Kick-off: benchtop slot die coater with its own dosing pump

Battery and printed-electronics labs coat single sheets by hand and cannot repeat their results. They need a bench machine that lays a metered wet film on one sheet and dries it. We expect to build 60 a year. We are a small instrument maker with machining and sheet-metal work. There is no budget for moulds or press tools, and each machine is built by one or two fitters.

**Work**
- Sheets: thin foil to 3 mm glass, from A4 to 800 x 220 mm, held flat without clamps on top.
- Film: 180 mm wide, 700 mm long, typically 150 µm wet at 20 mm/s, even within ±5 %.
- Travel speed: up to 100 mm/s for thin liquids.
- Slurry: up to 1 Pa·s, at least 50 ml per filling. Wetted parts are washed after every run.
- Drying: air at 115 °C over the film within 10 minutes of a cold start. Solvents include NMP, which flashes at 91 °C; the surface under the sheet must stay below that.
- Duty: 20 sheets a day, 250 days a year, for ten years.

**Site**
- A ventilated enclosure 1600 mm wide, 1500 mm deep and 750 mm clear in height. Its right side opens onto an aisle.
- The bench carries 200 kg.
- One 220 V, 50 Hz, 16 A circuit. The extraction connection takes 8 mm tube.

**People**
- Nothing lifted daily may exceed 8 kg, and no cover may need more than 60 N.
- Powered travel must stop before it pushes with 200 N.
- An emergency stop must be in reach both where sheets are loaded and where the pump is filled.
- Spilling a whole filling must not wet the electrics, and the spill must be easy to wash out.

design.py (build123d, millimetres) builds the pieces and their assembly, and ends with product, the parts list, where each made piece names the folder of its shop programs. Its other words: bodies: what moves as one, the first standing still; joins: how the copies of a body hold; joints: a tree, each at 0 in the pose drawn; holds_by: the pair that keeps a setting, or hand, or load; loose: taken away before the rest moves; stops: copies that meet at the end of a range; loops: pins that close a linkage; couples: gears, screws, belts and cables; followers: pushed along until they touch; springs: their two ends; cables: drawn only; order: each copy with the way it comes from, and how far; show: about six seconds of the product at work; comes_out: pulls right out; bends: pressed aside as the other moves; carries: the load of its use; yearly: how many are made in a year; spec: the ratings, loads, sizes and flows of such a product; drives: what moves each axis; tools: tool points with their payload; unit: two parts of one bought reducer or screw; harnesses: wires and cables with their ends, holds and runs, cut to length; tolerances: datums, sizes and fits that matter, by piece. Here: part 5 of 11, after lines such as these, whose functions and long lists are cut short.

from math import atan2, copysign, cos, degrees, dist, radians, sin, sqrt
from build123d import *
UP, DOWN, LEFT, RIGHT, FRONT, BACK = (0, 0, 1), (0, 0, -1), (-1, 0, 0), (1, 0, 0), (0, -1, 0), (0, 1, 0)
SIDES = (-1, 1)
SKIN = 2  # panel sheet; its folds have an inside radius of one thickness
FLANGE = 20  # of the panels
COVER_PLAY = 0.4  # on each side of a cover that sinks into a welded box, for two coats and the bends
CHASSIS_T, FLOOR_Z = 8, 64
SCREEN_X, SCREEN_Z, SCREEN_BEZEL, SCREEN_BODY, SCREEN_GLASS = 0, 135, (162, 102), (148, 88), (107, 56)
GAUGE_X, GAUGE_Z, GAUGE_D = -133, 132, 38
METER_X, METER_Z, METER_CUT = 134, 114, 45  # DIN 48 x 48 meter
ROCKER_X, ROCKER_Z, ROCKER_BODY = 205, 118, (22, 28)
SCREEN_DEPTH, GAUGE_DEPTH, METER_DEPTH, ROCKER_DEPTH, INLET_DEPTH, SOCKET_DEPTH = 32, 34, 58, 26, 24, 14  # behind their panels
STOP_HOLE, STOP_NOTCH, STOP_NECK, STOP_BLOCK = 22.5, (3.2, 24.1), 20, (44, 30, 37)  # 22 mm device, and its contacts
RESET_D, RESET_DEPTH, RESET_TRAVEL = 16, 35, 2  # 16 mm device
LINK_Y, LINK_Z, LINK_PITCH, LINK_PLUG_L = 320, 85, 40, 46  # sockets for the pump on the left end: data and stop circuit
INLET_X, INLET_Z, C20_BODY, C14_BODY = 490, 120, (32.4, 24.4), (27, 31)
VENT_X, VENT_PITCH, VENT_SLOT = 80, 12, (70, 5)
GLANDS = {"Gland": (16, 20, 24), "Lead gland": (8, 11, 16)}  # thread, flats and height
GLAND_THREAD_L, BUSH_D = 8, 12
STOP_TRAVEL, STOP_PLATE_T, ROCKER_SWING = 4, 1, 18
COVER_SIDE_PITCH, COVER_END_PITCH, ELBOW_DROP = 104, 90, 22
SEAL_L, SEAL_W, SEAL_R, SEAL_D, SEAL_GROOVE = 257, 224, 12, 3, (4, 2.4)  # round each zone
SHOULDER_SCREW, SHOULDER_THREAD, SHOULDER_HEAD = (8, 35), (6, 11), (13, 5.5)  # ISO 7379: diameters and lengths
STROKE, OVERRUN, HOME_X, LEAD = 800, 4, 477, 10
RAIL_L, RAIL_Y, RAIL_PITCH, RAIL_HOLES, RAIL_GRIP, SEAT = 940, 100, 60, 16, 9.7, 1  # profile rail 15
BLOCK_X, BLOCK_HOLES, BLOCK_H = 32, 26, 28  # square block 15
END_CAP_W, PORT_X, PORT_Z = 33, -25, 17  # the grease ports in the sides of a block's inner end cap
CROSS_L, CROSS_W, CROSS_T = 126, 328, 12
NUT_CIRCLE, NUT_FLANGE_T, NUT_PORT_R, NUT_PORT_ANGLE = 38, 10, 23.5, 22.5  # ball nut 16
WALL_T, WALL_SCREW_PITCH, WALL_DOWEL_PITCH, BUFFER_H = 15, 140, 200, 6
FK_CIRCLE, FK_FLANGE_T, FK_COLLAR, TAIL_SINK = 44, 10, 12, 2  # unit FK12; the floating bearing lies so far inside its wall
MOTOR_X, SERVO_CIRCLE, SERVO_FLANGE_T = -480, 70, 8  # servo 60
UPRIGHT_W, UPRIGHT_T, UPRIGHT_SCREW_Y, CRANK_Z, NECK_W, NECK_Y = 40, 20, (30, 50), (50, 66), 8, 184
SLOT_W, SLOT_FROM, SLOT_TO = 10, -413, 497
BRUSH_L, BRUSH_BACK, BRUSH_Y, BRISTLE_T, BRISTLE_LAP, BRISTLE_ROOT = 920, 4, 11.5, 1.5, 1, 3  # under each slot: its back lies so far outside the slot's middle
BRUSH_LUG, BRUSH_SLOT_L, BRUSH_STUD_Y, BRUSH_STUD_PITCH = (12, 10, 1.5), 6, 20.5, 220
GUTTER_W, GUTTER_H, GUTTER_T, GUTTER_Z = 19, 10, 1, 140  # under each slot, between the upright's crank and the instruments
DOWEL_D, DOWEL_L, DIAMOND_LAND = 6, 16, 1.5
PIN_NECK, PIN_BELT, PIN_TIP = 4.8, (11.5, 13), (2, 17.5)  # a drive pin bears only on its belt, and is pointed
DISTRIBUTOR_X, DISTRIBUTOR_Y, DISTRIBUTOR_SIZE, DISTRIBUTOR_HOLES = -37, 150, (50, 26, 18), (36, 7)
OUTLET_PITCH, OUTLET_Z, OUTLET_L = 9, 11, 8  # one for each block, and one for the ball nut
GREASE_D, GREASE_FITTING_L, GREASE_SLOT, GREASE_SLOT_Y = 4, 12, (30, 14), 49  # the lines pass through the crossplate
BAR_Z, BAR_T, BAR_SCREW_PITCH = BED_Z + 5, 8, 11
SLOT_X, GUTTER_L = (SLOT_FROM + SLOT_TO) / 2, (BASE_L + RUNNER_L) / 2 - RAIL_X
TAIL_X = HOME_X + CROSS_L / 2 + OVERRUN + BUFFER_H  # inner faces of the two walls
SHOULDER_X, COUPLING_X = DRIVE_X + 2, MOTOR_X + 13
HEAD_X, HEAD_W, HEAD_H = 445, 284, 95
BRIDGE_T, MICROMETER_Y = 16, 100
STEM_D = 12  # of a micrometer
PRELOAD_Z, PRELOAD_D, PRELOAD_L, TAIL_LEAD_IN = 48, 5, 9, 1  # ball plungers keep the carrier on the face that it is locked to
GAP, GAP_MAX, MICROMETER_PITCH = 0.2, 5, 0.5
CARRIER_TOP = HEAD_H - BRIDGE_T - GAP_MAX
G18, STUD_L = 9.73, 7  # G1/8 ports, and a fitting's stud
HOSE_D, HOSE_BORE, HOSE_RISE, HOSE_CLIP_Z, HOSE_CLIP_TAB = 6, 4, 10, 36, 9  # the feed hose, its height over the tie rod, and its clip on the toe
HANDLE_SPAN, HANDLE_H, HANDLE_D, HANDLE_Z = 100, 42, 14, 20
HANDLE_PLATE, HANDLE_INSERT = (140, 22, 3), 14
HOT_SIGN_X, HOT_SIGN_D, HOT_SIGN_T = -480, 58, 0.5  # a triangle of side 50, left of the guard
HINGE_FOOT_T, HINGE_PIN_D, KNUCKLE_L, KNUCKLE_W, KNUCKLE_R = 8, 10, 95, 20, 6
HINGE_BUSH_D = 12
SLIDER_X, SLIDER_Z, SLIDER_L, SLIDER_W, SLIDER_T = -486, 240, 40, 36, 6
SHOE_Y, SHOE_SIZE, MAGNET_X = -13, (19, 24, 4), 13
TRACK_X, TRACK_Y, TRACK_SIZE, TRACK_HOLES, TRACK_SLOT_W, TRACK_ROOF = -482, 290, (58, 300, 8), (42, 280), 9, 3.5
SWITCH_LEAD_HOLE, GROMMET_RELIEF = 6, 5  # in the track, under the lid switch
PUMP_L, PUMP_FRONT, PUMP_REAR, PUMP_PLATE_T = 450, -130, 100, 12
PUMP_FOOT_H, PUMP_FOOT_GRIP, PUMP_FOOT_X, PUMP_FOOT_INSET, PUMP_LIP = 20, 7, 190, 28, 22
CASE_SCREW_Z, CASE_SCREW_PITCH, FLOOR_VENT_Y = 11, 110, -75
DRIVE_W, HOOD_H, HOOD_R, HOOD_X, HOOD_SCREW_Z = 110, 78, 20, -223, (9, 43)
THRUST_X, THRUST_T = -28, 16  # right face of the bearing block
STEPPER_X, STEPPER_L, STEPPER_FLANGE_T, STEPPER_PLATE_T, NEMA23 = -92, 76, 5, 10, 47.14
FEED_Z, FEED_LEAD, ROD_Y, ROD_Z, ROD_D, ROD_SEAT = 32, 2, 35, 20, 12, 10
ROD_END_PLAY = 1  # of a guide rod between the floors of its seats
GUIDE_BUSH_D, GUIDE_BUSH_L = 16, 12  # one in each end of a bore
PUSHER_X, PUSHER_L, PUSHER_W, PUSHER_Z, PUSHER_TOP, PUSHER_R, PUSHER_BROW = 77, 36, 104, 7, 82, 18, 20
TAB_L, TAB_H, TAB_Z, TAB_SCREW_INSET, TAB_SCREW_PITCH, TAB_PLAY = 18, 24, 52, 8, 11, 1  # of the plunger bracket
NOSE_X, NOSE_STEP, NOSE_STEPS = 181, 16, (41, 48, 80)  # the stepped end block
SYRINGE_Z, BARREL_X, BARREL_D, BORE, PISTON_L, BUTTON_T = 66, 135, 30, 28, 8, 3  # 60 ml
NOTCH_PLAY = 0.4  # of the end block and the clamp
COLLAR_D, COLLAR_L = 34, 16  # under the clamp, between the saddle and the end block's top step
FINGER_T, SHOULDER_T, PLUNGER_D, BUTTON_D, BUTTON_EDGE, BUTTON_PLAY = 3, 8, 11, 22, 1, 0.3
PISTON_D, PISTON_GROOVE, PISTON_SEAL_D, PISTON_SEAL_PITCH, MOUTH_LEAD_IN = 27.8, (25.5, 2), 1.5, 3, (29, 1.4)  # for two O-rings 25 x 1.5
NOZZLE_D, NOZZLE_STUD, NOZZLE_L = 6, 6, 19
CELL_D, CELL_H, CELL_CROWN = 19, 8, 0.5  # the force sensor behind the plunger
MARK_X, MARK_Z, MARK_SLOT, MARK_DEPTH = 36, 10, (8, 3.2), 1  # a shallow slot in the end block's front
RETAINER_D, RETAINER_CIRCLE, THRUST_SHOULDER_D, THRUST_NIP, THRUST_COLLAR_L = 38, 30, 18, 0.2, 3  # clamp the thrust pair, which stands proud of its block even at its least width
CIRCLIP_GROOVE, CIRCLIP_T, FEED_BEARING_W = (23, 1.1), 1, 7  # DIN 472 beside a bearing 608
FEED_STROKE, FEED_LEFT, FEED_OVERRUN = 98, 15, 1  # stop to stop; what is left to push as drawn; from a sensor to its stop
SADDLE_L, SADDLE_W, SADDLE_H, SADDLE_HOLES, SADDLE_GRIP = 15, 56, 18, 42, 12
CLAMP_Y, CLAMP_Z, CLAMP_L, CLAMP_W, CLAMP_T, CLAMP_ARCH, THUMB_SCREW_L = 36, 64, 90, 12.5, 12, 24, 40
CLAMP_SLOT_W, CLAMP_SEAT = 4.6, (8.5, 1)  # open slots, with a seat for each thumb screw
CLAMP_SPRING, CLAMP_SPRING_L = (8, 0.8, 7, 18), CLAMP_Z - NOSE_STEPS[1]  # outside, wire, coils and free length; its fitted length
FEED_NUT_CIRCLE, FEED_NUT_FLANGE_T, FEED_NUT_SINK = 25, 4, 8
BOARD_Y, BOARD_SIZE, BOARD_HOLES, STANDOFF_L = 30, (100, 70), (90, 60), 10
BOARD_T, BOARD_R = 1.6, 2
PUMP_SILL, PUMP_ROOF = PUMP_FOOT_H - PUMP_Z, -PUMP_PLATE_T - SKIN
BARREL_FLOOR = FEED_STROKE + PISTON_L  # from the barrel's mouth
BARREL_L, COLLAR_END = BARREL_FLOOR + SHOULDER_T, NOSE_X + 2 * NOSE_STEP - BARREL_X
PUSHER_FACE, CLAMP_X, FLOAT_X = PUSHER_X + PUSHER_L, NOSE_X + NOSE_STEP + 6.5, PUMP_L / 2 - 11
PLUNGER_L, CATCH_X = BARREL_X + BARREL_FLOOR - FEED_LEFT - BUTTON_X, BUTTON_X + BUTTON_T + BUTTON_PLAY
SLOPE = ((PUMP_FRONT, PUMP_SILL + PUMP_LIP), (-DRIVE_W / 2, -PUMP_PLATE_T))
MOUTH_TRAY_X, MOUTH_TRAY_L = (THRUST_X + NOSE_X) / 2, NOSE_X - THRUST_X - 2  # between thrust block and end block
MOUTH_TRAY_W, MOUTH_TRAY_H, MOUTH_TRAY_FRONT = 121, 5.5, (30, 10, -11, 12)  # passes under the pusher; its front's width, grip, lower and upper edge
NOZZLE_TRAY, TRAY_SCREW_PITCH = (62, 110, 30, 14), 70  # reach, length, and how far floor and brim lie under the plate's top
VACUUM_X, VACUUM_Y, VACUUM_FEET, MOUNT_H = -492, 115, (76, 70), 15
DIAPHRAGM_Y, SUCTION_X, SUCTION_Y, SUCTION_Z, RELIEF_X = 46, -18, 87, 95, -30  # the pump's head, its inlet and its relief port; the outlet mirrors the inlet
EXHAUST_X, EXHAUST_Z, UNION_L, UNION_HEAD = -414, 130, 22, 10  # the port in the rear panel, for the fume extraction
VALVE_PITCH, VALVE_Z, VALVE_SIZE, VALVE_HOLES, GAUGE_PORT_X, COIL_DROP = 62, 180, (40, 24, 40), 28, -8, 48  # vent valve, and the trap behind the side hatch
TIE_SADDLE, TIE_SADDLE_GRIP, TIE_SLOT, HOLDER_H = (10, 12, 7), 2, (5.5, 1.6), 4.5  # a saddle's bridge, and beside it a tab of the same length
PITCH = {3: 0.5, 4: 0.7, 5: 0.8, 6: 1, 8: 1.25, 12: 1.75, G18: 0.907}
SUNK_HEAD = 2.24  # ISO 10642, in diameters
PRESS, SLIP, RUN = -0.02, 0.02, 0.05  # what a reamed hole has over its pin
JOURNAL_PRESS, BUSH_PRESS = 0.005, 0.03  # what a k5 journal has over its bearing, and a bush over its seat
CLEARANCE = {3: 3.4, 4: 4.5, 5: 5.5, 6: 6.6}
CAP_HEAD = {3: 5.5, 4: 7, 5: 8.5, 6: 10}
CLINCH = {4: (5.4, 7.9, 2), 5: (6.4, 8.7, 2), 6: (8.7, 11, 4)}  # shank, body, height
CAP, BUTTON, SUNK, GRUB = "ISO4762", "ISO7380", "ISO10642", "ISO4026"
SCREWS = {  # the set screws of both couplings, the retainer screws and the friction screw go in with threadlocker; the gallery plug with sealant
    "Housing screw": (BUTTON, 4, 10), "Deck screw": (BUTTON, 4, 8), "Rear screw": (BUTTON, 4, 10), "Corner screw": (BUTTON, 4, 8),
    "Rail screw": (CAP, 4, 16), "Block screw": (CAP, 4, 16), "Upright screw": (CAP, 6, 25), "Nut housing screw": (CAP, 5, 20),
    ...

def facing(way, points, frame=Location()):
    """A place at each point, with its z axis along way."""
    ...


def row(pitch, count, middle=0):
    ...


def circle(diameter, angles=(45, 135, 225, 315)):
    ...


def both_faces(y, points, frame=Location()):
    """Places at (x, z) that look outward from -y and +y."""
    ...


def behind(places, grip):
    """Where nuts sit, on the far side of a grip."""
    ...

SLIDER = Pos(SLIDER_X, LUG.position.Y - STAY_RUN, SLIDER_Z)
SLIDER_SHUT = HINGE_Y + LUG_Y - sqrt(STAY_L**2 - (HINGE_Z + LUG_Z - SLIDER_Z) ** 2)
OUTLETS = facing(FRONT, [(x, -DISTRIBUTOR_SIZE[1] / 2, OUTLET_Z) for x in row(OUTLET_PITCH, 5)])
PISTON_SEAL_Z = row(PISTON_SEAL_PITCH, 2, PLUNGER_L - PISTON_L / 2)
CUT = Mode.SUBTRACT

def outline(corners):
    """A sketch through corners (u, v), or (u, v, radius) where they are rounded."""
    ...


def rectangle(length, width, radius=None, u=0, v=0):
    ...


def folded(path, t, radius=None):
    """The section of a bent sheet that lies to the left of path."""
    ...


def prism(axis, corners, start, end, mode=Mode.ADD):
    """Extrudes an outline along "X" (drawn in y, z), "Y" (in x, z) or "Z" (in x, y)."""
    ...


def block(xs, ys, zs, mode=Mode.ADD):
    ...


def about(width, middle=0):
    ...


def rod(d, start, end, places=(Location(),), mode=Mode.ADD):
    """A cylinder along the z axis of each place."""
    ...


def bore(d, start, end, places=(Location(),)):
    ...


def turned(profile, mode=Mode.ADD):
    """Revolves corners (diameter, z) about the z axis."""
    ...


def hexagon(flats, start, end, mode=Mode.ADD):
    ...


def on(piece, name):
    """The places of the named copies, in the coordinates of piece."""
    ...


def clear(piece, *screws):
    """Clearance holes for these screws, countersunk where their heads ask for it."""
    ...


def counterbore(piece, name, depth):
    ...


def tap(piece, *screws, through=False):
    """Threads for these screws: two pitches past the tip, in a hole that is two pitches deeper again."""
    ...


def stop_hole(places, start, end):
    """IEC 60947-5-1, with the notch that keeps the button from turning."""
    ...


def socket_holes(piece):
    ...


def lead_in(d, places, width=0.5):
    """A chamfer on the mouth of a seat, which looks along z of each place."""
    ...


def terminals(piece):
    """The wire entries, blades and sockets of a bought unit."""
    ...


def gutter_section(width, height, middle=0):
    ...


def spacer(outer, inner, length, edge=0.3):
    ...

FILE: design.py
def make_stay_track():
    width, length, height = TRACK_SIZE
    x, y = SLIDER_X - TRACK_X, (SLIDER.position.Y + SLIDER_SHUT) / 2 - TRACK_Y
    slot = round(SLIDER.position.Y - SLIDER_SHUT) + SLIDER_L + 12
    with BuildPart() as track:
        prism("Z", rectangle(width, length, 2), 0, height)
        prism("Z", rectangle(SHOE_SIZE[0] + 1, slot + 4, 4, x, round(y)), 0, height - TRACK_ROOF, CUT)
        with BuildSketch():
            with Locations((x, round(y))):
                SlotOverall(slot, TRACK_SLOT_W, rotation=90)
        extrude(amount=height, mode=CUT)
        bore(BUSH_D + 2, -SKIN - GROMMET_RELIEF, 0, on("Stay track", "Deck grommet"))
        bore(SWITCH_LEAD_HOLE, -height, 0, on("Stay track", "Lid switch"))
        clear("Stay track", "Track screw")
        tap("Stay track", "Switch screw", through=True)
    return track.part


# ---------------------------------------------------------------- syringe pump
CASE_SECTION = folded([(PUMP_REAR, PUMP_SILL), (PUMP_REAR, -PUMP_PLATE_T), SLOPE[1], SLOPE[0], (PUMP_FRONT, PUMP_SILL)], SKIN)


def make_pump_case():
    with BuildPart() as case:
        prism("X", CASE_SECTION, *about(PUMP_L))
        for name, (width, height), play in (("Touchscreen", SCREEN_BODY, 1), ("Power switch", ROCKER_BODY, 0.2), ("Pump mains inlet", C14_BODY, 0.2)):
            with Locations(on("Pump case", name)[-1]):
                Box(width + play, height + play, 4 * SKIN, mode=CUT)
        socket_holes("Pump case")
        bore(GLANDS["Lead gland"][0] + 0.3, -SKIN, 0, on("Pump case", "Lead gland"))
        bore(BUSH_D + 2, PUMP_ROOF, 0, on("Pump case", "Cable bush") + on("Pump case", "Sealed bush"))
        bore(4, 0, SKIN, on("Pump case", "Earth stud"))
        clear("Pump case", "Plate screw")
    return case.part


def make_pump_side():
    with BuildPart() as side:
        prism("X", CASE_SECTION[5:], *about(SKIN))
        clear("Pump side", "Case screw")
    return side.part


def make_pump_left_side():
    with BuildPart() as side:
        prism("X", CASE_SECTION[5:], *about(SKIN))
        clear("Pump left side", "Case screw")
        stop_hole(on("Pump left side", "Stop button")[1:], -SKIN, 0)
    return side.part


def make_pump_floor():
    """Carries feet, supply, driver, relay and board"""
    half = PUMP_L / 2 - SKIN - COVER_PLAY
    with BuildPart() as floor:
        prism("Y", folded([(-half, FLANGE - SKIN), (-half, -SKIN), (half, -SKIN), (half, FLANGE - SKIN)], SKIN), PUMP_FRONT + SKIN + 0.5, PUMP_REAR - SKIN - 0.5)
        bore(CLINCH[5][0], -SKIN, 0, on("Pump floor", "Floor nut"))
        bore(CLINCH[4][0], -SKIN, 0, on("Pump floor", "Case nut"))
        bore(4.2, 0, SKIN, on("Pump floor", "Standoff"))
        bore(4, 0, SKIN, on("Pump floor", "Earth stud") + on("Pump floor", "Unit stud"))
        clear("Pump floor", "Unit screw")
        with BuildSketch():
            with Locations((0, FLOOR_VENT_Y)), GridLocations(VENT_PITCH, 0, 12, 1):
                SlotOverall(*VENT_SLOT, rotation=90)
        extrude(amount=-SKIN, mode=CUT)
    return floor.part


def make_pump_plate():
    with BuildPart() as plate:
        block(about(PUMP_L), (-DRIVE_W / 2, PUMP_REAR), (-PUMP_PLATE_T, 0))
        bore(BUSH_D, -PUMP_PLATE_T, 0, on("Pump plate", "Cable bush") + on("Pump plate", "Sealed bush"))
        clear("Pump plate", "Pedestal screw")
        tap("Pump plate", "Plate screw", "Sensor screw", through=True)
        tap("Pump plate", "Tray screw")
    return plate.part


MOUTH_TRAY_SECTION = gutter_section(MOUTH_TRAY_W, MOUTH_TRAY_H, (MOUTH_TRAY_W - DRIVE_W) / 2)


def make_mouth_tray():
    """Catches a spill at the barrel's mouth, and is drawn out to the front to be washed"""
    with BuildPart() as tray:
        prism("X", MOUTH_TRAY_SECTION, *about(MOUTH_TRAY_L))
    return tray.part


def make_mouth_tray_end():
    with BuildPart() as end:
        prism("X", MOUTH_TRAY_SECTION[4:], *about(GUTTER_T))
    return end.part


def make_mouth_tray_front():
    """With a grip; its screw goes into the edge of the plate"""
    width, grip, low, high = MOUTH_TRAY_FRONT
    with BuildPart() as front:
        prism("X", folded([(0, low), (0, high), (-grip, high)], GUTTER_T), *about(width))
        clear("Mouth tray front", "Tray screw")
    return front.part


def nozzle_tray_section():
    reach, _, floor, brim = NOZZLE_TRAY
    return folded([(0, 0), (0, -floor), (reach, -floor), (reach, -brim)], GUTTER_T)


def make_nozzle_tray():
    """Hangs on the edge of the plate; its screws lie over the brim"""
    with BuildPart() as tray:
        prism("Y", nozzle_tray_section(), *about(NOZZLE_TRAY[1]))
        clear("Nozzle tray", "Tray screw")
    return tray.part


def make_nozzle_tray_end():
    with BuildPart() as end:
        prism("Y", nozzle_tray_section()[4:], *about(GUTTER_T))
    return end.part


HOOD_SECTION = folded([(DRIVE_W / 2, 1), (DRIVE_W / 2, HOOD_H), (-DRIVE_W / 2, HOOD_H), (-DRIVE_W / 2, 1)], SKIN, HOOD_R - SKIN)
UNDER_HOOD = [(SKIN - DRIVE_W / 2, 0), *HOOD_SECTION[5:7], (DRIVE_W / 2 - SKIN, 0)]


def make_motor_hood():
    with BuildPart() as hood:
        prism("X", HOOD_SECTION, 0, THRUST_X - HOOD_X)
        clear("Motor hood", "Hood screw")
    return hood.part


def make_hood_end():
    with BuildPart() as end:
        prism("X", UNDER_HOOD, 0, SKIN)
        with BuildSketch(Plane.YZ):  # vents
            with Locations((0, FEED_Z + 4)), GridLocations(0, VENT_PITCH, 1, 4):
                SlotOverall(*VENT_SLOT)
        extrude(amount=SKIN, mode=CUT)
    return end.part


def make_thrust_block():
    with BuildPart() as thrust:
        prism("X", UNDER_HOOD, *about(THRUST_T))
        bore(22, 0, THRUST_T, on("Thrust block", "Thrust bearing outer")[:1])  # H7 seat for two bearings 708; its shoulder takes the thrust
        bore(THRUST_SHOULDER_D, -THRUST_T, 0, on("Thrust block", "Lead screw"))
        bore(ROD_D, 0, ROD_SEAT, on("Thrust block", "Guide rod"))
        tap("Thrust block", "Pedestal screw", "Hood screw", "Retainer screw")
    return thrust.part


def make_bearing_retainer():
    """Clamps the outer rings of the thrust pair, so that the lead screw has no end play. It stays clear of the block; its screws are tightened crosswise to 0.2 N m."""
    with BuildPart() as retainer:
        rod(RETAINER_D, 0, SKIN)
        bore(THRUST_SHOULDER_D, 0, SKIN)
        clear("Bearing retainer", "Retainer screw")
    return retainer.part


def make_stepper_plate():
    """Centres the stepper on the lead screw"""
    with BuildPart() as plate:
        prism("X", [(-FEED_Z, 0), (FEED_Z, 0), (FEED_Z, 2 * FEED_Z, 5), (-FEED_Z, 2 * FEED_Z, 5)], *about(STEPPER_PLATE_T))
        bore(38.15, 0, STEPPER_PLATE_T, on("Stepper plate", "Stepper case"))  # NEMA 23 mount
        tap("Stepper plate", "Stepper screw", through=True)
        tap("Stepper plate", "Pedestal screw")
    return plate.part


END_MARK = Plane.XZ.offset(DRIVE_W / 2) * Pos(MARK_X, MARK_Z) * SlotOverall(*MARK_SLOT)


def make_end_block():
    low, middle, top = NOSE_STEPS
    length = PUMP_L / 2 - NOSE_X
    with BuildPart() as end:
        prism("Y", [(0, 0), (length, 0), (length, top), (2 * NOSE_STEP, top), (2 * NOSE_STEP, middle), (NOSE_STEP, middle), (NOSE_STEP, low), (0, low)], *about(DRIVE_W))
        fillet(end.edges().filter_by(Axis.X).group_by(Axis.Z)[-1], 6)
        with BuildSketch(Plane.YZ.offset(length)):  # the barrel drops into this notch, and its collar bears on the face round it
            with Locations((0, SYRINGE_Z + BARREL_D / 2)):
                SlotOverall(2 * BARREL_D, BARREL_D + NOTCH_PLAY, rotation=90)
        extrude(amount=-length, mode=CUT)
        bore(22, -0.5, length, on("End block", "Feed bearing outer"))  # H7 seat in which bearing 608 floats
        bore(CIRCLIP_GROOVE[0], 0, CIRCLIP_GROOVE[1], on("End block", "Circlip"))
        bore(14, -length, 0, on("End block", "Feed bearing outer"))
        bore(ROD_D, 0, NOSE_X - THRUST_X + 2 * ROD_SEAT, on("End block", "Guide rod"))
        bore(4 - PITCH[4], -THUMB_SCREW_L - 3, 0, on("End block", "Thumb screw"))
        bore(4, -THUMB_SCREW_L - 1.5, 0, on("End block", "Thumb screw"))
        tap("End block", "Pedestal screw", "Saddle screw")
        extrude(END_MARK, MARK_DEPTH, dir=BACK, mode=CUT)
    return end.part


PUSHER_SIDE = [(0, PUSHER_Z), (PUSHER_L, PUSHER_Z), (PUSHER_L, PUSHER_TOP), (0, PUSHER_TOP, PUSHER_BROW)]


def make_pusher():
    half = PUSHER_W / 2
    with BuildPart() as pusher:
        prism("X", [(-half, PUSHER_Z), (half, PUSHER_Z), (half, PUSHER_TOP, PUSHER_R), (-half, PUSHER_TOP, PUSHER_R)], 0, PUSHER_L)
        prism("Y", PUSHER_SIDE, -half, half, Mode.INTERSECT)
        bore(GUIDE_BUSH_D, 0, NOSE_X - THRUST_X, on("Pusher", "Guide rod"))  # H7
        lead_in(GUIDE_BUSH_D, behind(on("Pusher", "Guide bush"), 0))
        bore(33, 0, FEED_NUT_SINK, on("Pusher", "Lead nut"))
        bore(16.2, -PUSHER_L, 0, on("Pusher", "Lead nut"))
        bore(CELL_D + 0.1, -CELL_H, 0, on("Pusher", "Force sensor"))
        bore(5, -2 * PUSHER_L, 0, on("Pusher", "Force sensor"))  # for its lead
        tap("Pusher", "Feed nut screw", "Bracket screw", "Pusher clip screw")
    return pusher.part


def make_stop_sleeve():
    """Ends the pusher's return before the piston leaves the barrel."""
    return spacer(18, ROD_D - 0.08, PUSHER_X + FEED_LEFT - FEED_STROKE - THRUST_X)


def make_plunger_bracket():
    """Captures the plunger's button, so that the pump can suck back; slots set its play, into which the chamfered button drops."""
    half = PUSHER_W / 2 + SKIN
    with BuildPart() as bracket:
        prism("Z", folded([(-TAB_L, -half), (SKIN, -half), (SKIN, half), (-TAB_L, half)], SKIN), *about(TAB_H, TAB_Z - SYRINGE_Z))
        bore(PLUNGER_D + 1, 0, SKIN, facing(RIGHT, [(0, 0, 0)]))
        with BuildSketch(Plane.XZ):
            with Locations((PUSHER_FACE - CATCH_X - TAB_SCREW_INSET, TAB_Z - SYRINGE_Z)), GridLocations(0, TAB_SCREW_PITCH, 1, 2):
                SlotCenterToCenter(TAB_PLAY, CLEARANCE[4])
        extrude(amount=half, both=True, mode=CUT)
    return bracket.part


def make_saddle():
    """Carries the barrel, and holds its collar against the pull of suck-back."""
    with BuildPart() as saddle:
        block(about(SADDLE_L), about(SADDLE_W), (0, SADDLE_H))
        bore(BARREL_D, 0, FEED_STROKE, on("Saddle", "Barrel"))
        counterbore("Saddle", "Saddle screw", SADDLE_H - SADDLE_GRIP)
    return saddle.part


CLAMP_SLOTS = [Pos(CLAMP_W / 2, y) * SlotCenterToCenter(CLAMP_W, CLAMP_SLOT_W) for y in row(2 * CLAMP_Y, 2)]


def make_barrel_clamp():
    """With the thumb screws five turns out it slides off along the barrel; screws and springs stay."""
    ear = CLAMP_Z - SYRINGE_Z
    half = [(CLAMP_L / 2, ear), (CLAMP_L / 2, ear + CLAMP_T), (CLAMP_ARCH, ear + CLAMP_T, 3), (CLAMP_ARCH, CLAMP_ARCH, 8)]
    with BuildPart() as clamp:
        prism("X", half + [(-y, *rest) for y, *rest in half[::-1]], *about(CLAMP_W))
        with BuildSketch(Plane.YZ):
            with Locations((0, -COLLAR_D / 2)):
                SlotOverall(2 * COLLAR_D, COLLAR_D + NOTCH_PLAY, rotation=90)
        extrude(amount=NOSE_STEP, both=True, mode=CUT)
        for slot in CLAMP_SLOTS:
            extrude(slot, CLAMP_ARCH, both=True, mode=CUT)
        bore(CLAMP_SEAT[0], 0, CLAMP_SEAT[1], on("Barrel clamp", "Thumb screw"))
    return clamp.part


def make_clamp_spring():
    outer, wire, *_ = CLAMP_SPRING
    return make_sleeve(outer, outer - 2 * wire, CLAMP_SPRING_L)


def make_barrel():
    """Honed, for 6 bar. Its collar takes the thrust, so that the domed shoulder and the nozzle stand free."""
    mouth, lead = MOUTH_LEAD_IN
    with BuildPart() as barrel:
        turned([(0, 0), (BARREL_D, 0), (BARREL_D, BARREL_L, SHOULDER_T), (0, BARREL_L)])
        rod(COLLAR_D, 0, FINGER_T)
        rod(COLLAR_D, COLLAR_END - COLLAR_L, COLLAR_END)
        turned([(0, 0), (mouth, 0), (BORE, lead), (BORE, BARREL_FLOOR), (0, BARREL_FLOOR)], CUT)
        bore(NOZZLE_D, BARREL_FLOOR, BARREL_L)  # M6 port
    return barrel.part


def make_plunger():
    """Button, rod and piston, which rides on its two O-rings."""
    (root, width), rim = PISTON_GROOVE, BUTTON_D - 2 * BUTTON_EDGE
    button = [(0, 0), (rim, 0), (BUTTON_D, BUTTON_EDGE), (BUTTON_D, BUTTON_T - BUTTON_EDGE), (rim, BUTTON_T), (PLUNGER_D, BUTTON_T)]
    grooves = [corner for near, far in (about(width, z) for z in PISTON_SEAL_Z) for corner in ((PISTON_D, near), (root, near), (root, far), (PISTON_D, far))]
    with BuildPart() as plunger:
        turned([*button, (PLUNGER_D, PLUNGER_L - PISTON_L), (PISTON_D, PLUNGER_L - PISTON_L), *grooves, (PISTON_D, PLUNGER_L), (0, PLUNGER_L)])
    return plunger.part


def make_pump_board():
    """Pulse generator, sensor inputs and serial link"""
    with BuildPart() as board:
        prism("Z", rectangle(*BOARD_SIZE, BOARD_R), 0, BOARD_T)
        bore(3.2, -BOARD_T, 0, on("Pump board", "Board screw"))
    return board.part


# ---------------------------------------------------------------- bought: fasteners and plain shapes
def make_screw(name):
    kind, d, length = SCREWS[name]
    top = {CAP: d, BUTTON: 0.55 * d}.get(kind, 0)
    head = {
        CAP: [(d, 0), (CAP_HEAD[d], 0), (CAP_HEAD[d], top)],
        BUTTON: [(d, 0), (1.9 * d, 0), (1.9 * d, 0.08 * d), (1.6 * d, 0.3 * d), (0.8 * d, top)],
        SUNK: [(d, (1 - SUNK_HEAD) * d / 2), (SUNK_HEAD * d, 0)],
        GRUB: [(d, 0)],
    }[kind]
    with BuildPart() as screw:
        turned([(0, -length), (0.8 * d, -length), (d, 0.1 * d - length), *head, (0, top)])
        hexagon((0.8 if kind == CAP else 0.5) * d, top - 0.45 * d, top, CUT)
    return screw.part


def make_nut(d, flats, height):
    with BuildPart() as nut:
        hexagon(flats, 0, height)
        bore(d, 0, height)
    return nut.part


def make_clinch_nut(d):
    shank, body, height = CLINCH[d]
    with BuildPart() as nut:
        turned([(d, -0.9), (shank, -0.9), (shank, 0), (body, 0), (body, height), (d, height)])
    return nut.part


def make_sleeve(outer, inner, length):
    with BuildPart() as sleeve:
        rod(outer, 0, length)
        if inner:
            bore(inner, 0, length)
    return sleeve.part


def make_ring_clip(inner, outer, t, mouth):
    with BuildPart() as clip:
        rod(outer, 0, t)
        bore(inner, 0, t)
        block((0, outer), about(mouth), (0, t), CUT)
    return clip.part


def make_disc_spring(outer, inner, t, height):
    """At its fitted height."""
    low, high = about(height)
    with BuildPart() as spring:
        turned([(inner, high - t), (outer - t, low), (outer, low), (outer, low + t), (inner + t, high), (inner, high)])
    return spring.part


def make_bed_screw():
    """Tightened on its shoulder, so that only the disc springs press the bed down."""
    (d, length), (stud, reach), (head, top) = SHOULDER_SCREW, SHOULDER_THREAD, SHOULDER_HEAD
    with BuildPart() as screw:
        turned([(0, -length - reach), (stud, -length - reach), (stud, -length), (d, -length), (d, 0), (head, 0), (head, top), (0, top)])
        hexagon(4, top - 3.3, top, CUT)
    return screw.part


def make_thumb_screw():
    with BuildPart() as screw:
        turned([(0, -THUMB_SCREW_L), (4, -THUMB_SCREW_L), (4, 0), (8, 0), (8, 6), (16, 6), (16, 9.5), (0, 9.5)])
    return screw.part


def diamond(start, end):
    """Relieves a pin toward its mate, so that it bears only across their line."""
    half = DOWEL_D / 2
    for side in SIDES:
        prism("Z", [(x, side * y) for x, y in ((-half, DIAMOND_LAND / 2), (0, 0.75 * half), (half, DIAMOND_LAND / 2), (half, DOWEL_D), (-half, DOWEL_D))], start, end, CUT)


def make_diamond_dowel():
    with BuildPart() as dowel:
        rod(DOWEL_D, 0, DOWEL_L)
        diamond(CHASSIS_T, DOWEL_L)
    return dowel.part


def make_drive_pin(relieved):
    """Its point finds the head's tail from 3 aside; its neck lets the head tilt as it is lifted"""
    (low, high), (tip, top) = PIN_BELT, PIN_TIP
    with BuildPart() as pin:
        turned([(0, 0), (DOWEL_D, 0), (DOWEL_D, BAR_T), (PIN_NECK, BAR_T + 0.6), (PIN_NECK, low - 1), (DOWEL_D, low), (DOWEL_D, high), (tip, top), (0, top)])
        if relieved:
            diamond(low - 1, top)
    return pin.part


def make_levelling_foot():
    with BuildPart() as foot:
        turned([(0, 0), (47, 0, 2), (47, 12, 3), (20, 16), (12, 24), (12, FLOOR_Z + 8), (0, FLOOR_Z + 8)])
    return foot.part


def make_pump_foot():
    with BuildPart() as foot:
        turned([(5.5, 0), (50, 0), (33, PUMP_FOOT_H, 2), (14, PUMP_FOOT_H), (14, PUMP_FOOT_GRIP), (5.5, PUMP_FOOT_GRIP)])
    return foot.part


HANDLE_FEET = [Pos(x, 0, 0) for x in row(HANDLE_SPAN, 2)]


def make_handle():
    half, top = HANDLE_SPAN / 2, HANDLE_H - HANDLE_D / 2
    with BuildPart() as handle:
        with BuildLine(Plane.XZ):
            FilletPolyline((-half, 0), (-half, top), (half, top), (half, 0), radius=18)
        with BuildSketch():
            with Locations((-half, 0)):
                Circle(HANDLE_D / 2)
        sweep()
        bore(6, 0, HANDLE_INSERT, HANDLE_FEET)
    return handle.part

def make_bed_seal():
    """Round cord, which the cover squeezes by a fifth."""
    with BuildPart() as seal:
        with BuildLine(Plane.XY.offset(0.3 * SEAL_D)):
            FilletPolyline(*rectangle(SEAL_L, SEAL_W), radius=SEAL_R, close=True)
        with BuildSketch(Plane.YZ):
            with Locations((SEAL_W / 2, 0.3 * SEAL_D)):
                Circle(SEAL_D / 2)
        sweep()
    return seal.part


def make_o_ring(middle, cord):
    with BuildPart() as ring:
        Torus(middle / 2, cord / 2)
    return ring.part


def make_slot_brush():
    """The bristles, which shut a deck slot, as they lie parted round the upright"""
    with BuildPart() as bristles:
        block(about(BRUSH_L - BRUSH_BACK), (-SLOT_W / 2 - BRISTLE_LAP, BRUSH_Y + BRISTLE_ROOT), about(BRISTLE_T))
        block(about(UPRIGHT_T + 1, HOME_X - SLOT_X), (-SLOT_W, (NECK_W + 1) / 2), about(BRISTLE_T), CUT)
    return bristles.part


def make_brush_back():
    """The middle lug locates it; the other four are slotted along its length"""
    *lug, t = BRUSH_LUG
    with BuildPart() as back:
        block(about(BRUSH_L), (BRUSH_Y, BRUSH_Y + BRUSH_BACK), (-BRUSH_BACK, 0))
        block(about(BRUSH_L - BRUSH_BACK), (0, BRUSH_Y + BRISTLE_ROOT), about(BRISTLE_T, -BRISTLE_T), CUT)
        for x in row(BRUSH_STUD_PITCH, 5):
            prism("Z", rectangle(*lug, None, x, BRUSH_STUD_Y), -t, 0)
        with BuildSketch():
            with Locations((0, BRUSH_STUD_Y)):
                Circle(CLEARANCE[3] / 2)
            with Locations(*[(x, BRUSH_STUD_Y) for x in row(BRUSH_STUD_PITCH, 5) if x]):
                SlotOverall(BRUSH_SLOT_L, CLEARANCE[3])
        extrude(amount=-t, mode=CUT)
    return back.part


# ---------------------------------------------------------------- bought: motion
def rail_section(play):
    half = [(7.5 + play, 0), (7.5 + play, 5), (5 + play, 7), (5 + play, 9), (7.5 + play, 11), (7.5 + play, 15 + play)]
    return half + [(-y, z) for y, z in half[::-1]]


def make_rail():
    with BuildPart() as rail:
        prism("X", rail_section(0), *about(RAIL_L))
        clear("Rail", "Rail screw")
        bore(7.5, 0, 6, on("Rail", "Rail screw"))
    return rail.part


BLOCK_PORTS = both_faces(END_CAP_W / 2, [(PORT_X, PORT_Z)])


def make_rail_block():
    with BuildPart() as runner:
        block(about(39.4), about(34), (4.3, BLOCK_H))
        block(about(61.4), about(END_CAP_W), (4.8, BLOCK_H - 1))  # end caps with wipers
        bore(4, -5, 0, BLOCK_PORTS)  # blind as sold; the one in use is pierced
        prism("X", rail_section(0.03), *about(62), CUT)
        bore(4, -CROSS_T - 5, 0, on("Rail block", "Block screw"))
    return runner.part


def make_ball_screw():
    end, journal = TAIL_X + TAIL_SINK - SHOULDER_X, 10 + JOURNAL_PRESS
    with BuildPart() as screw:
        turned([(0, -51), (10, -51), (10, -37), (12, -37), (12, 0), (16, 0), (16, end - 2), (14, end - 2), (14, end), (journal, end), (journal, end + 10), (0, end + 10)])
        block(about(10), (4.5, 6), (-51, -38), CUT)
    return screw.part


def make_ball_nut():
    port = on("Ball nut", "Nut fitting")
    with BuildPart() as nut:
        rod(48, -NUT_FLANGE_T, 0)
        block(about(48), about(40), (-NUT_FLANGE_T, 0), Mode.INTERSECT)
        rod(28, 0, 47)
        bore(16.1, -NUT_FLANGE_T, 47)
        bore(9.5, 0, 2, port)
        bore(6, -6, 0, port)
        bore(2, -16, 0, port)
        clear("Ball nut", "Ball nut screw")
    return nut.part


def make_grease_distributor():
    """With the carriage at home, its nipple looks at the rear panel."""
    length, width, height = DISTRIBUTOR_SIZE
    inlet, gallery = on("Grease distributor", "Grease nipple"), facing(RIGHT, [(0, 0, OUTLET_Z)])
    with BuildPart() as distributor:
        prism("Z", rectangle(length, width, 2), 0, height)
        rod(8, 0, OUTLET_L, OUTLETS)
        bore(GREASE_D, 0, OUTLET_L, OUTLETS)
        bore(6, -6, 0, inlet)
        bore(2, -width / 2, 0, OUTLETS + inlet)
        bore(3, *about(len(OUTLETS) * OUTLET_PITCH), gallery)
        clear("Grease distributor", "Distributor screw")
    return distributor.part


def make_grease_fitting(d):
    with BuildPart() as fitting:
        rod(d, -4, 0)
        hexagon(8, 0, 5)
        rod(7.5, 5, GREASE_FITTING_L)
        bore(2, -4, GREASE_FITTING_L)
        bore(GREASE_D, 3, GREASE_FITTING_L)
    return fitting.part


def make_grease_nipple():
    with BuildPart() as nipple:
        turned([(0, -5), (6, -5), (6, 3), (4.5, 4), (6.5, 6.5), (3.5, 9), (0, 9)])
        hexagon(7, 0, 3)
    return nipple.part


def make_fixed_bearing():
    with BuildPart() as housing:
        rod(54, 0, FK_FLANGE_T)
        block(about(44), about(44), (0, FK_FLANGE_T), Mode.INTERSECT)
        rod(36, -17, 0)
        turned([(0, -17), (19.1, -17), (19.1, -12.05), (22.1, -12.05), (22.1, 4.05), (19.1, 4.05), (19.1, FK_FLANGE_T), (0, FK_FLANGE_T)], CUT)
        clear("Fixed bearing", "Bearing screw")
    return housing.part


def make_fixed_bearing_sleeve():
    """Inner rings of the angular-contact pair, with their collars."""
    with BuildPart() as sleeve:
        turned([(12, -17), (19, -17), (19, -12), (22, -12), (22, 4), (19, 4), (19, FK_COLLAR), (12, FK_COLLAR)])
    return sleeve.part


def make_bearing_nut():
    """Square, with a set screw that presses a brass pad on the thread."""
    with BuildPart() as nut:
        turned([(12, 0), (17, 0), (17, 2.5), (22, 2.5), (22, 8), (12, 8)])
        block(about(19), about(19), (0, 8), Mode.INTERSECT)
        bore(3, 9.5, 11, facing(RIGHT, [(0, 0, 5.3)], Rot(0, 0, 45)))
    return nut.part


def make_servo_case():
    with BuildPart() as case:
        block(about(60), about(60), (-80, -SERVO_FLANGE_T))
        chamfer(case.edges().filter_by(Axis.Z), 17.5)
        prism("Z", rectangle(60, 60, 4), -SERVO_FLANGE_T, 0)
        rod(50, 0, 3)
        block((30, 40), about(18), (-74, -34))  # outlet of the power and encoder cables
        bore(14.1, -20, 3)
        clear("Servo case", "Servo screw")
    return case.part


def make_stepper_case():
    with BuildPart() as case:
        block(about(56.4), about(56.4), (-STEPPER_L, -STEPPER_FLANGE_T))
        chamfer(case.edges().filter_by(Axis.Z), 15)
        prism("Z", rectangle(56.4, 56.4, 4), -STEPPER_FLANGE_T, 0)
        rod(38.1, 0, 1.6)
        bore(8.1, -20, 2)
        bore(5, -STEPPER_FLANGE_T, 0, on("Stepper case", "Stepper screw"))
    return case.part


def make_motor_shaft(d, length):
    with BuildPart() as shaft:
        rod(d, -20, length)
        block(about(d), (d / 2 - 0.5, d), (length - 15, length), CUT)
    return shaft.part


def make_coupling(piece, outer, length, bores, *screws):
    with BuildPart() as coupling:
        rod(outer, 0, length)
        bore(bores[0], 0, length / 2)
        bore(bores[1], length / 2, length)
        for z, side in zip(row(1.5, 4, length / 2), SIDES * 2):  # the slits that let it flex
            block((-side * outer / 4, side * outer), about(outer), about(0.6, z), CUT)
        for name in screws:
            bore(4, -SCREWS[name][2] - 1, 3, on(piece, name))
    return coupling.part


def make_hinge_bush():
    inner, outer = HINGE_PIN_D + RUN, HINGE_BUSH_D + BUSH_PRESS
    with BuildPart() as bush:
        turned([(inner, -11), (HINGE_BUSH_D - 0.6, -11), (outer, -10.4), (outer, 0), (18, 0), (18, 1), (inner, 1)])
    return bush.part


def make_buffer():
    with BuildPart() as buffer:
        turned([(0, -10), (4, -10), (4, 0), (12, 0), (12, BUFFER_H, 1), (0, BUFFER_H)])
    return buffer.part


def make_guide_rod():
    """Floats between the floors of its two seats."""
    with BuildPart() as shaft:
        rod(ROD_D, ROD_END_PLAY / 2, NOSE_X - THRUST_X + 2 * ROD_SEAT - ROD_END_PLAY / 2)
    return shaft.part


def make_lead_screw():
    end, journal = FLOAT_X - THRUST_X, 8 + JOURNAL_PRESS
    with BuildPart() as screw:
        turned([(0, -39), (6, -39), (6, -27), (8, -27), (8, THRUST_NIP), (12, THRUST_NIP), (12, end), (journal, end), (journal, end + 8), (0, end + 8)])
        block(about(6), (2.5, 4), (-39, -28), CUT)
    return screw.part


def make_lead_nut():
    with BuildPart() as nut:
        turned([(12.1, -8), (16, -8), (16, 0), (32, 0), (32, FEED_NUT_FLANGE_T), (16, FEED_NUT_FLANGE_T), (16, 23), (12.1, 23)])
        clear("Lead nut", "Feed nut screw")
    return nut.part


def make_micrometer():
    with BuildPart() as body:
        prism("Z", rectangle(32, 26, 7), 6, 49)
        chamfer(body.edges().group_by(Axis.Z)[-1], 2)
        turned([(0, -BRIDGE_T), (STEM_D, -BRIDGE_T), (STEM_D, 0), (35, 0), (35, 3), (24, 6), (13, 6), (13, 75), (0, 75)])
        rod(10, 15, 22, facing(RIGHT, [(0, 0, 14)]))  # spindle lock
        block(about(10), (-13, -12), about(28, 27), CUT)
        with Locations(*[(0, -6.5, 49 + MICROMETER_PITCH * (k + 1)) for k in range(12)]):  # scale on the sleeve
            Box(2, 0.4, 0.15, mode=CUT)
        bore(6.4, -BRIDGE_T, 50)
        bore(8, 50, 75)
    return body.part


def make_micrometer_spindle():
    tip = GAP + CARRIER_TOP - HEAD_H
    with BuildPart() as spindle:
        turned([(0, tip), (6.35, tip), (6.35, 52), (8, 52), (8, 77), (13.1, 77), (13.1, 49 + GAP), (17, 49 + GAP), (19, 54), (19, 85), (16, 88),
                (7, 88), (7, 91), (9, 91), (9, 102, 1), (0, 102)])
        with Locations((0, 0, 51.5)), PolarLocations(9, 50):  # a tick for each hundredth
            Box(0.4, 0.2, 4, rotation=(0, 12, 0), mode=CUT)
        with Locations((0, 0, 76)), PolarLocations(9.5, 24):  # grip
            Box(0.7, 0.7, 14, rotation=(0, 0, 45), mode=CUT)
    return spindle.part


def make_micrometer_window():
    with BuildPart() as window:
        block(about(10), (-13, -12), about(28, 27))
    return window.part


# ---------------------------------------------------------------- bought: vacuum and liquid
def make_vacuum_pump():
    ports, relief = facing(BACK, [(x, SUCTION_Y, SUCTION_Z) for x in row(2 * SUCTION_X, 2)]), on("Vacuum pump", "Relief valve")
    with BuildPart() as pump:
        prism("Z", rectangle(VACUUM_FEET[0] + 14, VACUUM_FEET[1] + 20, 5), 0, 3)
        rod(64, -75, 20, facing(BACK, [(0, 0, 34)]))  # motor
        prism("Y", rectangle(62, 82, 8, 0, 43), 20, 72)  # crankcase
        prism("Z", rectangle(-2 * RELIEF_X, 58, 8, 0, DIAPHRAGM_Y), 84, 104)  # diaphragm head
        rod(12, DIAPHRAGM_Y - SUCTION_Y, 0, ports)
        push_in(8, ports)
        bore(5, DIAPHRAGM_Y - SUCTION_Y, 0, ports)
        bore(G18, -8, 0, relief)
        bore(6, -16, 0, relief)
        clear("Vacuum pump", "Mount screw")
    return pump.part


def make_relief_valve():
    """Lets air in at the vacuum that its cap is set to, so that thin foil isn't drawn into the bed's holes."""
    with BuildPart() as valve:
        turned([(0, -7), (G18, -7), (G18, 0), (12, 0), (12, 22), (16, 22), (16, 30, 1), (0, 30)])
        hexagon(14, 0, 6)
        hexagon(14, 18, 21)  # lock nut
        block(about(1.2), about(16), (28, 30), CUT)
        bore(5, -7, 16)
        bore(3, *about(12), facing(RIGHT, [(0, 0, 12)]))
    return valve.part


def make_rubber_mount():
    with BuildPart() as mount:
        turned([(0, -7), (4, -7), (4, 0), (15, 0), (15, MOUNT_H), (4, MOUNT_H), (4, MOUNT_H - 6), (0, MOUNT_H - 6)])
    return mount.part


def push_in(tube, places):
    """The collar and the bore of a push-in port."""
    rod(tube + 6, 0, 4, places)
    rod(tube + 4, 4, 6, places)
    bore(tube, -8, 6, places)


HOSE_PORT = facing(DOWN, [(0, 0, 0)])  # of trap and valve, through their bracket


def make_filter_trap():
    width, height, depth = VALVE_SIZE
    bowl, element = (facing(FRONT, [(x, 0, depth / 2)]) for x in (0, GAUGE_PORT_X))
    outlet, gauge = facing(LEFT, [(-width / 2, 0, depth / 2)]), [Pos(GAUGE_PORT_X, 0, depth)]
    with BuildPart() as trap:
        block(about(width), about(height), (0, depth))
        rod(36, height / 2, 75, bowl)
        bore(32, 14, 72, bowl)
        rod(14, 14, 48, element)
        push_in(8, HOSE_PORT + outlet)
        push_in(4, gauge)
        bore(6, -15, 0, HOSE_PORT + outlet)
        bore(5, 0, 44, facing(FRONT, [(0, 0, 11)]) + element)  # down into the bowl, and up through the element
        bore(2, -depth / 2, 0, gauge)
        bore(4, -12, 0, on("Filter trap", "Valve screw"))
    return trap.part


def make_vent_valve():
    width, height, depth = VALVE_SIZE
    with BuildPart() as valve:
        block(about(width), about(height), (0, depth))
        block(about(22), (-COIL_DROP, -height / 2), about(28, depth / 2))
        push_in(8, HOSE_PORT + facing(RIGHT, [(width / 2, 0, depth / 2)]))
        rod(10, depth, depth + 10)  # filter on the vent
        bore(4, -12, 0, on("Vent valve", "Valve screw"))
        terminals("Vent valve")
    return valve.part


def make_exhaust_union():
    """Leads the solvent vapour that the bed draws in out of the base, past the electrics."""
    with BuildPart() as union:
        rod(16, -UNION_L, 0)
        hexagon(19, 0, UNION_HEAD)
        push_in(8, [Pos(0, 0, UNION_HEAD)] + facing(DOWN, [(0, 0, -UNION_L)]))
        bore(6, -UNION_L, UNION_HEAD)
    return union.part


def make_bed_elbow():
    outlet = facing(LEFT, [(0, 0, ELBOW_DROP)])
    with BuildPart() as elbow:
        rod(G18, -STUD_L, 0)
        hexagon(16, 0, 6)
        rod(15, 6, 30)
        rod(14, 0, 24, outlet)
        bore(6, -STUD_L, 25.5)
        bore(5.5, 0, 24, outlet)
        bore(8, 9, 24, outlet)
    return elbow.part


def make_hose_fitting():
    with BuildPart() as fitting:
        rod(G18, -7, 8)
        hexagon(14, 0, 5)
        hexagon(14, 8, 17)
        bore(HOSE_BORE, -7, 17)
        bore(HOSE_D, 6, 17)
    return fitting.part


def make_ball_plunger():
    """Its ball is pressed in, and pushes with 12 N."""
    with BuildPart() as plunger:
        rod(PRELOAD_D, 0.4, PRELOAD_L + 0.4)
        with Locations((0, 0, 1.5)):
            Sphere(1.5)
        hexagon(2.5, PRELOAD_L - 2, PRELOAD_L + 0.4, CUT)
    return plunger.part


def make_nozzle_fitting():
    with BuildPart() as fitting:
        rod(NOZZLE_D, -NOZZLE_STUD, 0)
        hexagon(10, 0, 4)
        rod(8, 4, 9)
        hexagon(10, 9, NOZZLE_L)
        bore(3, -NOZZLE_STUD, NOZZLE_L)
        bore(HOSE_D, 8, NOZZLE_L)
    return fitting.part


def make_force_sensor():
    with BuildPart() as sensor:
        turned([(0, -CELL_H), (CELL_D, -CELL_H), (CELL_D, -CELL_CROWN), (8, 0), (0, 0)])
    return sensor.part


def make_cable_holder():
    """Stick-on base for a cable tie"""
    with BuildPart() as holder:
        prism("Z", rectangle(20, 20, 2), 0, 1.5)
        block(about(10), about(6), (1.5, HOLDER_H))
        block(about(TIE_SLOT[0]), about(6), (1.5, 1.5 + TIE_SLOT[1]), CUT)
    return holder.part


# ---------------------------------------------------------------- bought: electrics
def make_touchscreen():
    with BuildPart() as screen:
        prism("Z", rectangle(*SCREEN_BEZEL, 3), 0, 6)
        chamfer(screen.edges().group_by(Axis.Z)[-1], 1.5)
        prism("Z", rectangle(*SCREEN_BODY), -SCREEN_DEPTH, 0)
        prism("Z", rectangle(*SCREEN_GLASS), 0.5, 2, CUT)
        extrude(Pos(0, 0, 2) * outline(rectangle(*SCREEN_GLASS)), 4, taper=-55, mode=CUT)
        bore(4, 5.5, 6, [Pos(66, y) for y in row(12, 3)])  # status lamps
        with Locations(*[place * Pos(0, 0, -15) for place in on("Touchscreen", "Screen clip")[:4]]):
            Box(10, 6, 6, mode=CUT)
        terminals("Touchscreen")
    return screen.part


def make_screen_glass():
    with BuildPart() as glass:
        prism("Z", rectangle(*SCREEN_GLASS), 0.5, 2)
    return glass.part


def make_screen_clip():
    with BuildPart() as clip:
        block(about(10), (-3, 8), (-18, -12))
        rod(4, -24, 0, [Pos(0, 4.5)])
    return clip.part


def make_controller():
    with BuildPart() as meter:
        prism("Z", rectangle(48, 48, 1.5), 0, 6)
        prism("Z", rectangle(METER_CUT - 0.2, METER_CUT - 0.2), -METER_DEPTH, 0)
        prism("Z", rectangle(42, 28, None, 0, 6), 5, 6, CUT)
        with Locations((0, -16, 6)), GridLocations(10.5, 0, 4, 1):  # keys
            Box(8.5, 6, 2)
        terminals("Controller")
    return meter.part


def make_controller_window():
    with BuildPart() as window:
        prism("Z", rectangle(42, 28, None, 0, 6), 5, 6)
    return window.part


def make_controller_clip():
    with BuildPart() as clip:
        prism("Z", rectangle(49, 56, 2), 0, 10)
        prism("Z", rectangle(METER_CUT - 0.2, METER_CUT - 0.2), 0, 10, CUT)
    return clip.part


def make_vacuum_gauge():
    with BuildPart() as gauge:
        turned([(0, -GAUGE_DEPTH), (8, -GAUGE_DEPTH), (8, -22), (GAUGE_D, -22), (GAUGE_D, 0), (42, 0), (42, 7, 2), (37, 7), (37, 6), (0, 6)])
        with Locations((0, 0, 6)), PolarLocations(15.5, 11, -45, 270, endpoint=True):  # a tick for each tenth of a bar
            Box(3, 0.4, 0.4, mode=CUT)
        with Locations(Rot(0, 0, -45) * Pos(4.5, 0, 6)):  # pointer, at rest
            Box(16, 0.8, 1)
    return gauge.part


def snap_body(size, depth):
    """The body of a snap-in panel part, with a sprung barb above and below."""
    width, height = size
    prism("Z", rectangle(width, height), -depth, 0)
    for side in SIDES:
        edge = side * height / 2
        prism("X", [(edge, -SKIN), (edge + side * 0.7, -SKIN), (edge, -SKIN - 6)], *about(8))


def make_power_switch():
    with BuildPart() as switch:
        prism("Z", rectangle(25, 34, 1.5), 0, 2.5)
        snap_body(ROCKER_BODY, ROCKER_DEPTH)
        prism("Z", rectangle(18.2, 26), -6, 2.5, CUT)
        bore(3.1, *about(20.2), facing(RIGHT, [(0, 0, 0)]))
        terminals("Power switch")
    return switch.part


def make_switch_rocker():
    with BuildPart() as rocker:
        prism("X", [(-11.5, -3), (11.5, 0.5), (11.5, 8), (0, 4.5), (-12, 4)], *about(18))
        rod(3, *about(20), facing(RIGHT, [(0, 0, 0)]))
    return rocker.part


def make_switch_cap():
    """Soft, so that the rocker is worked through it; its foot is glued down all round."""
    with BuildPart() as cap:
        prism("Z", rectangle(34, 43, 4), 0, 1)
        prism("Z", rectangle(28, 37, 2.5), 0, 11)
        prism("Z", rectangle(26, 35, 1.5), 0, 10, CUT)
    return cap.part


def make_mains_inlet():
    with BuildPart() as inlet:
        prism("Z", rectangle(37, 29, 2), 0, 2.5)
        snap_body(C20_BODY, INLET_DEPTH)
        prism("Z", rectangle(29, 21, 3.5), -18, 2.5, CUT)  # IEC 60320 C20
        with Locations((-6.5, -4, -11), (0, 4, -11), (6.5, -4, -11)):
            Box(5, 2, 14)
        terminals("Mains inlet")
    return inlet.part


def make_pump_mains_inlet():
    with BuildPart() as inlet:
        prism("Z", rectangle(31, 35, 2), 0, 2.5)
        snap_body(C14_BODY, INLET_DEPTH)
        prism("Z", [(-12, -3), (12, -3), (12, 8), (7, 13), (-7, 13), (-12, 8)], -15, 2.5, CUT)  # IEC 60320 C14
        with Locations((-7, 3, -9), (0, 7, -9), (7, 3, -9)):
            Box(2, 4, 12)
        block(about(22), (-14, -6), (2.5, 3.5))  # fuse drawer
        terminals("Pump mains inlet")
    return inlet.part


def make_stop_button():
    with BuildPart() as button:
        turned([(0, -STOP_NECK), (22, -STOP_NECK), (22, STOP_PLATE_T), (30, STOP_PLATE_T), (30, 12, 1), (18.1, 12), (18.1, -10), (0, -10)])
        block(about(2.8), (10, 12.5), (0.2 - SKIN, STOP_PLATE_T))  # key
    return button.part


def make_legend_plate():
    with BuildPart() as plate:
        rod(60, 0, STOP_PLATE_T)
        stop_hole([Location()], 0, STOP_PLATE_T)
    return plate.part


def make_hot_sign():
    """Upright when the lid is open"""
    with BuildPart() as sign:
        prism("Z", [(x, y, 4) for x, y in circle(HOT_SIGN_D, (90, 210, 330))], 0, HOT_SIGN_T)
    return sign.part


def make_stop_contacts():
    """A carrier that clips on the button's neck, with two contact blocks."""
    length, width, depth = STOP_BLOCK
    with BuildPart() as contacts:
        prism("Z", rectangle(length, width, 2), 0, depth)
        bore(22, 0, STOP_NECK / 2)
        block(about(length), about(width / 3), (14, depth), CUT)
        with Locations((0, 0, depth)), GridLocations(length - 12, 2 * width / 3, 2, 2):
            Hole(3, 3)
    return contacts.part


def make_reset_button():
    with BuildPart() as button:
        turned([(0, -RESET_DEPTH), (RESET_D, -RESET_DEPTH), (RESET_D, 0), (19, 0), (19, 7, 1), (13.1, 7), (13.1, -RESET_TRAVEL), (0, -RESET_TRAVEL)])
    return button.part


def make_stop_head():
    with BuildPart() as head:
        turned([(0, STOP_TRAVEL - 10), (18, STOP_TRAVEL - 10), (18, 12 + STOP_TRAVEL), (40, 12 + STOP_TRAVEL), (40, 27, 6), (0, 27)])
    return head.part


LINK_POLES = [Pos(*p) for p in [(0, 0), *circle(5)]]  # IEC 61076-2-101, M12 A-coded


def make_link_socket():
    with BuildPart() as socket:
        rod(12, -SOCKET_DEPTH, 14)
        hexagon(17, 0, 4)
        bore(8.2, 6, 14)
        rod(1, 6, 12, LINK_POLES)
        rod(1.4, 6, 14, [Pos(4, 0)])  # key
    return socket.part


def make_link_plug():
    """Its insert enters the socket, and its knurled nut screws over it."""
    with BuildPart() as plug:
        turned([(0, 6.5), (8, 6.5), (8, 14), (12, 14), (12, 7), (15, 7), (15, 19), (13, 19), (13, 34, 2), (8, LINK_PLUG_L), (0, LINK_PLUG_L)])
        bore(1, 6, 13, LINK_POLES)
        bore(1.6, 6, 14, [Pos(4, 0)])
    return plug.part


STOP_POLES = [Pos(side * x, y) for x, y in ((1.7, -0.5), (1.1, 1.45)) for side in SIDES]  # IEC 61076-2-104, M8 with four poles


def make_stop_socket():
    with BuildPart() as socket:
        rod(8, -SOCKET_DEPTH, 12)
        hexagon(12, 0, 3)
        bore(5.7, 5, 12)
        rod(1, 5, 11, STOP_POLES)
    return socket.part


def make_stop_plug():
    with BuildPart() as plug:
        turned([(0, 5.5), (5.5, 5.5), (5.5, 12), (8, 12), (8, 6), (10, 6), (10, 17), (11, 17), (11, 34, 2), (7, LINK_PLUG_L), (0, LINK_PLUG_L)])
        bore(1, 5, 12, STOP_POLES)
    return plug.part
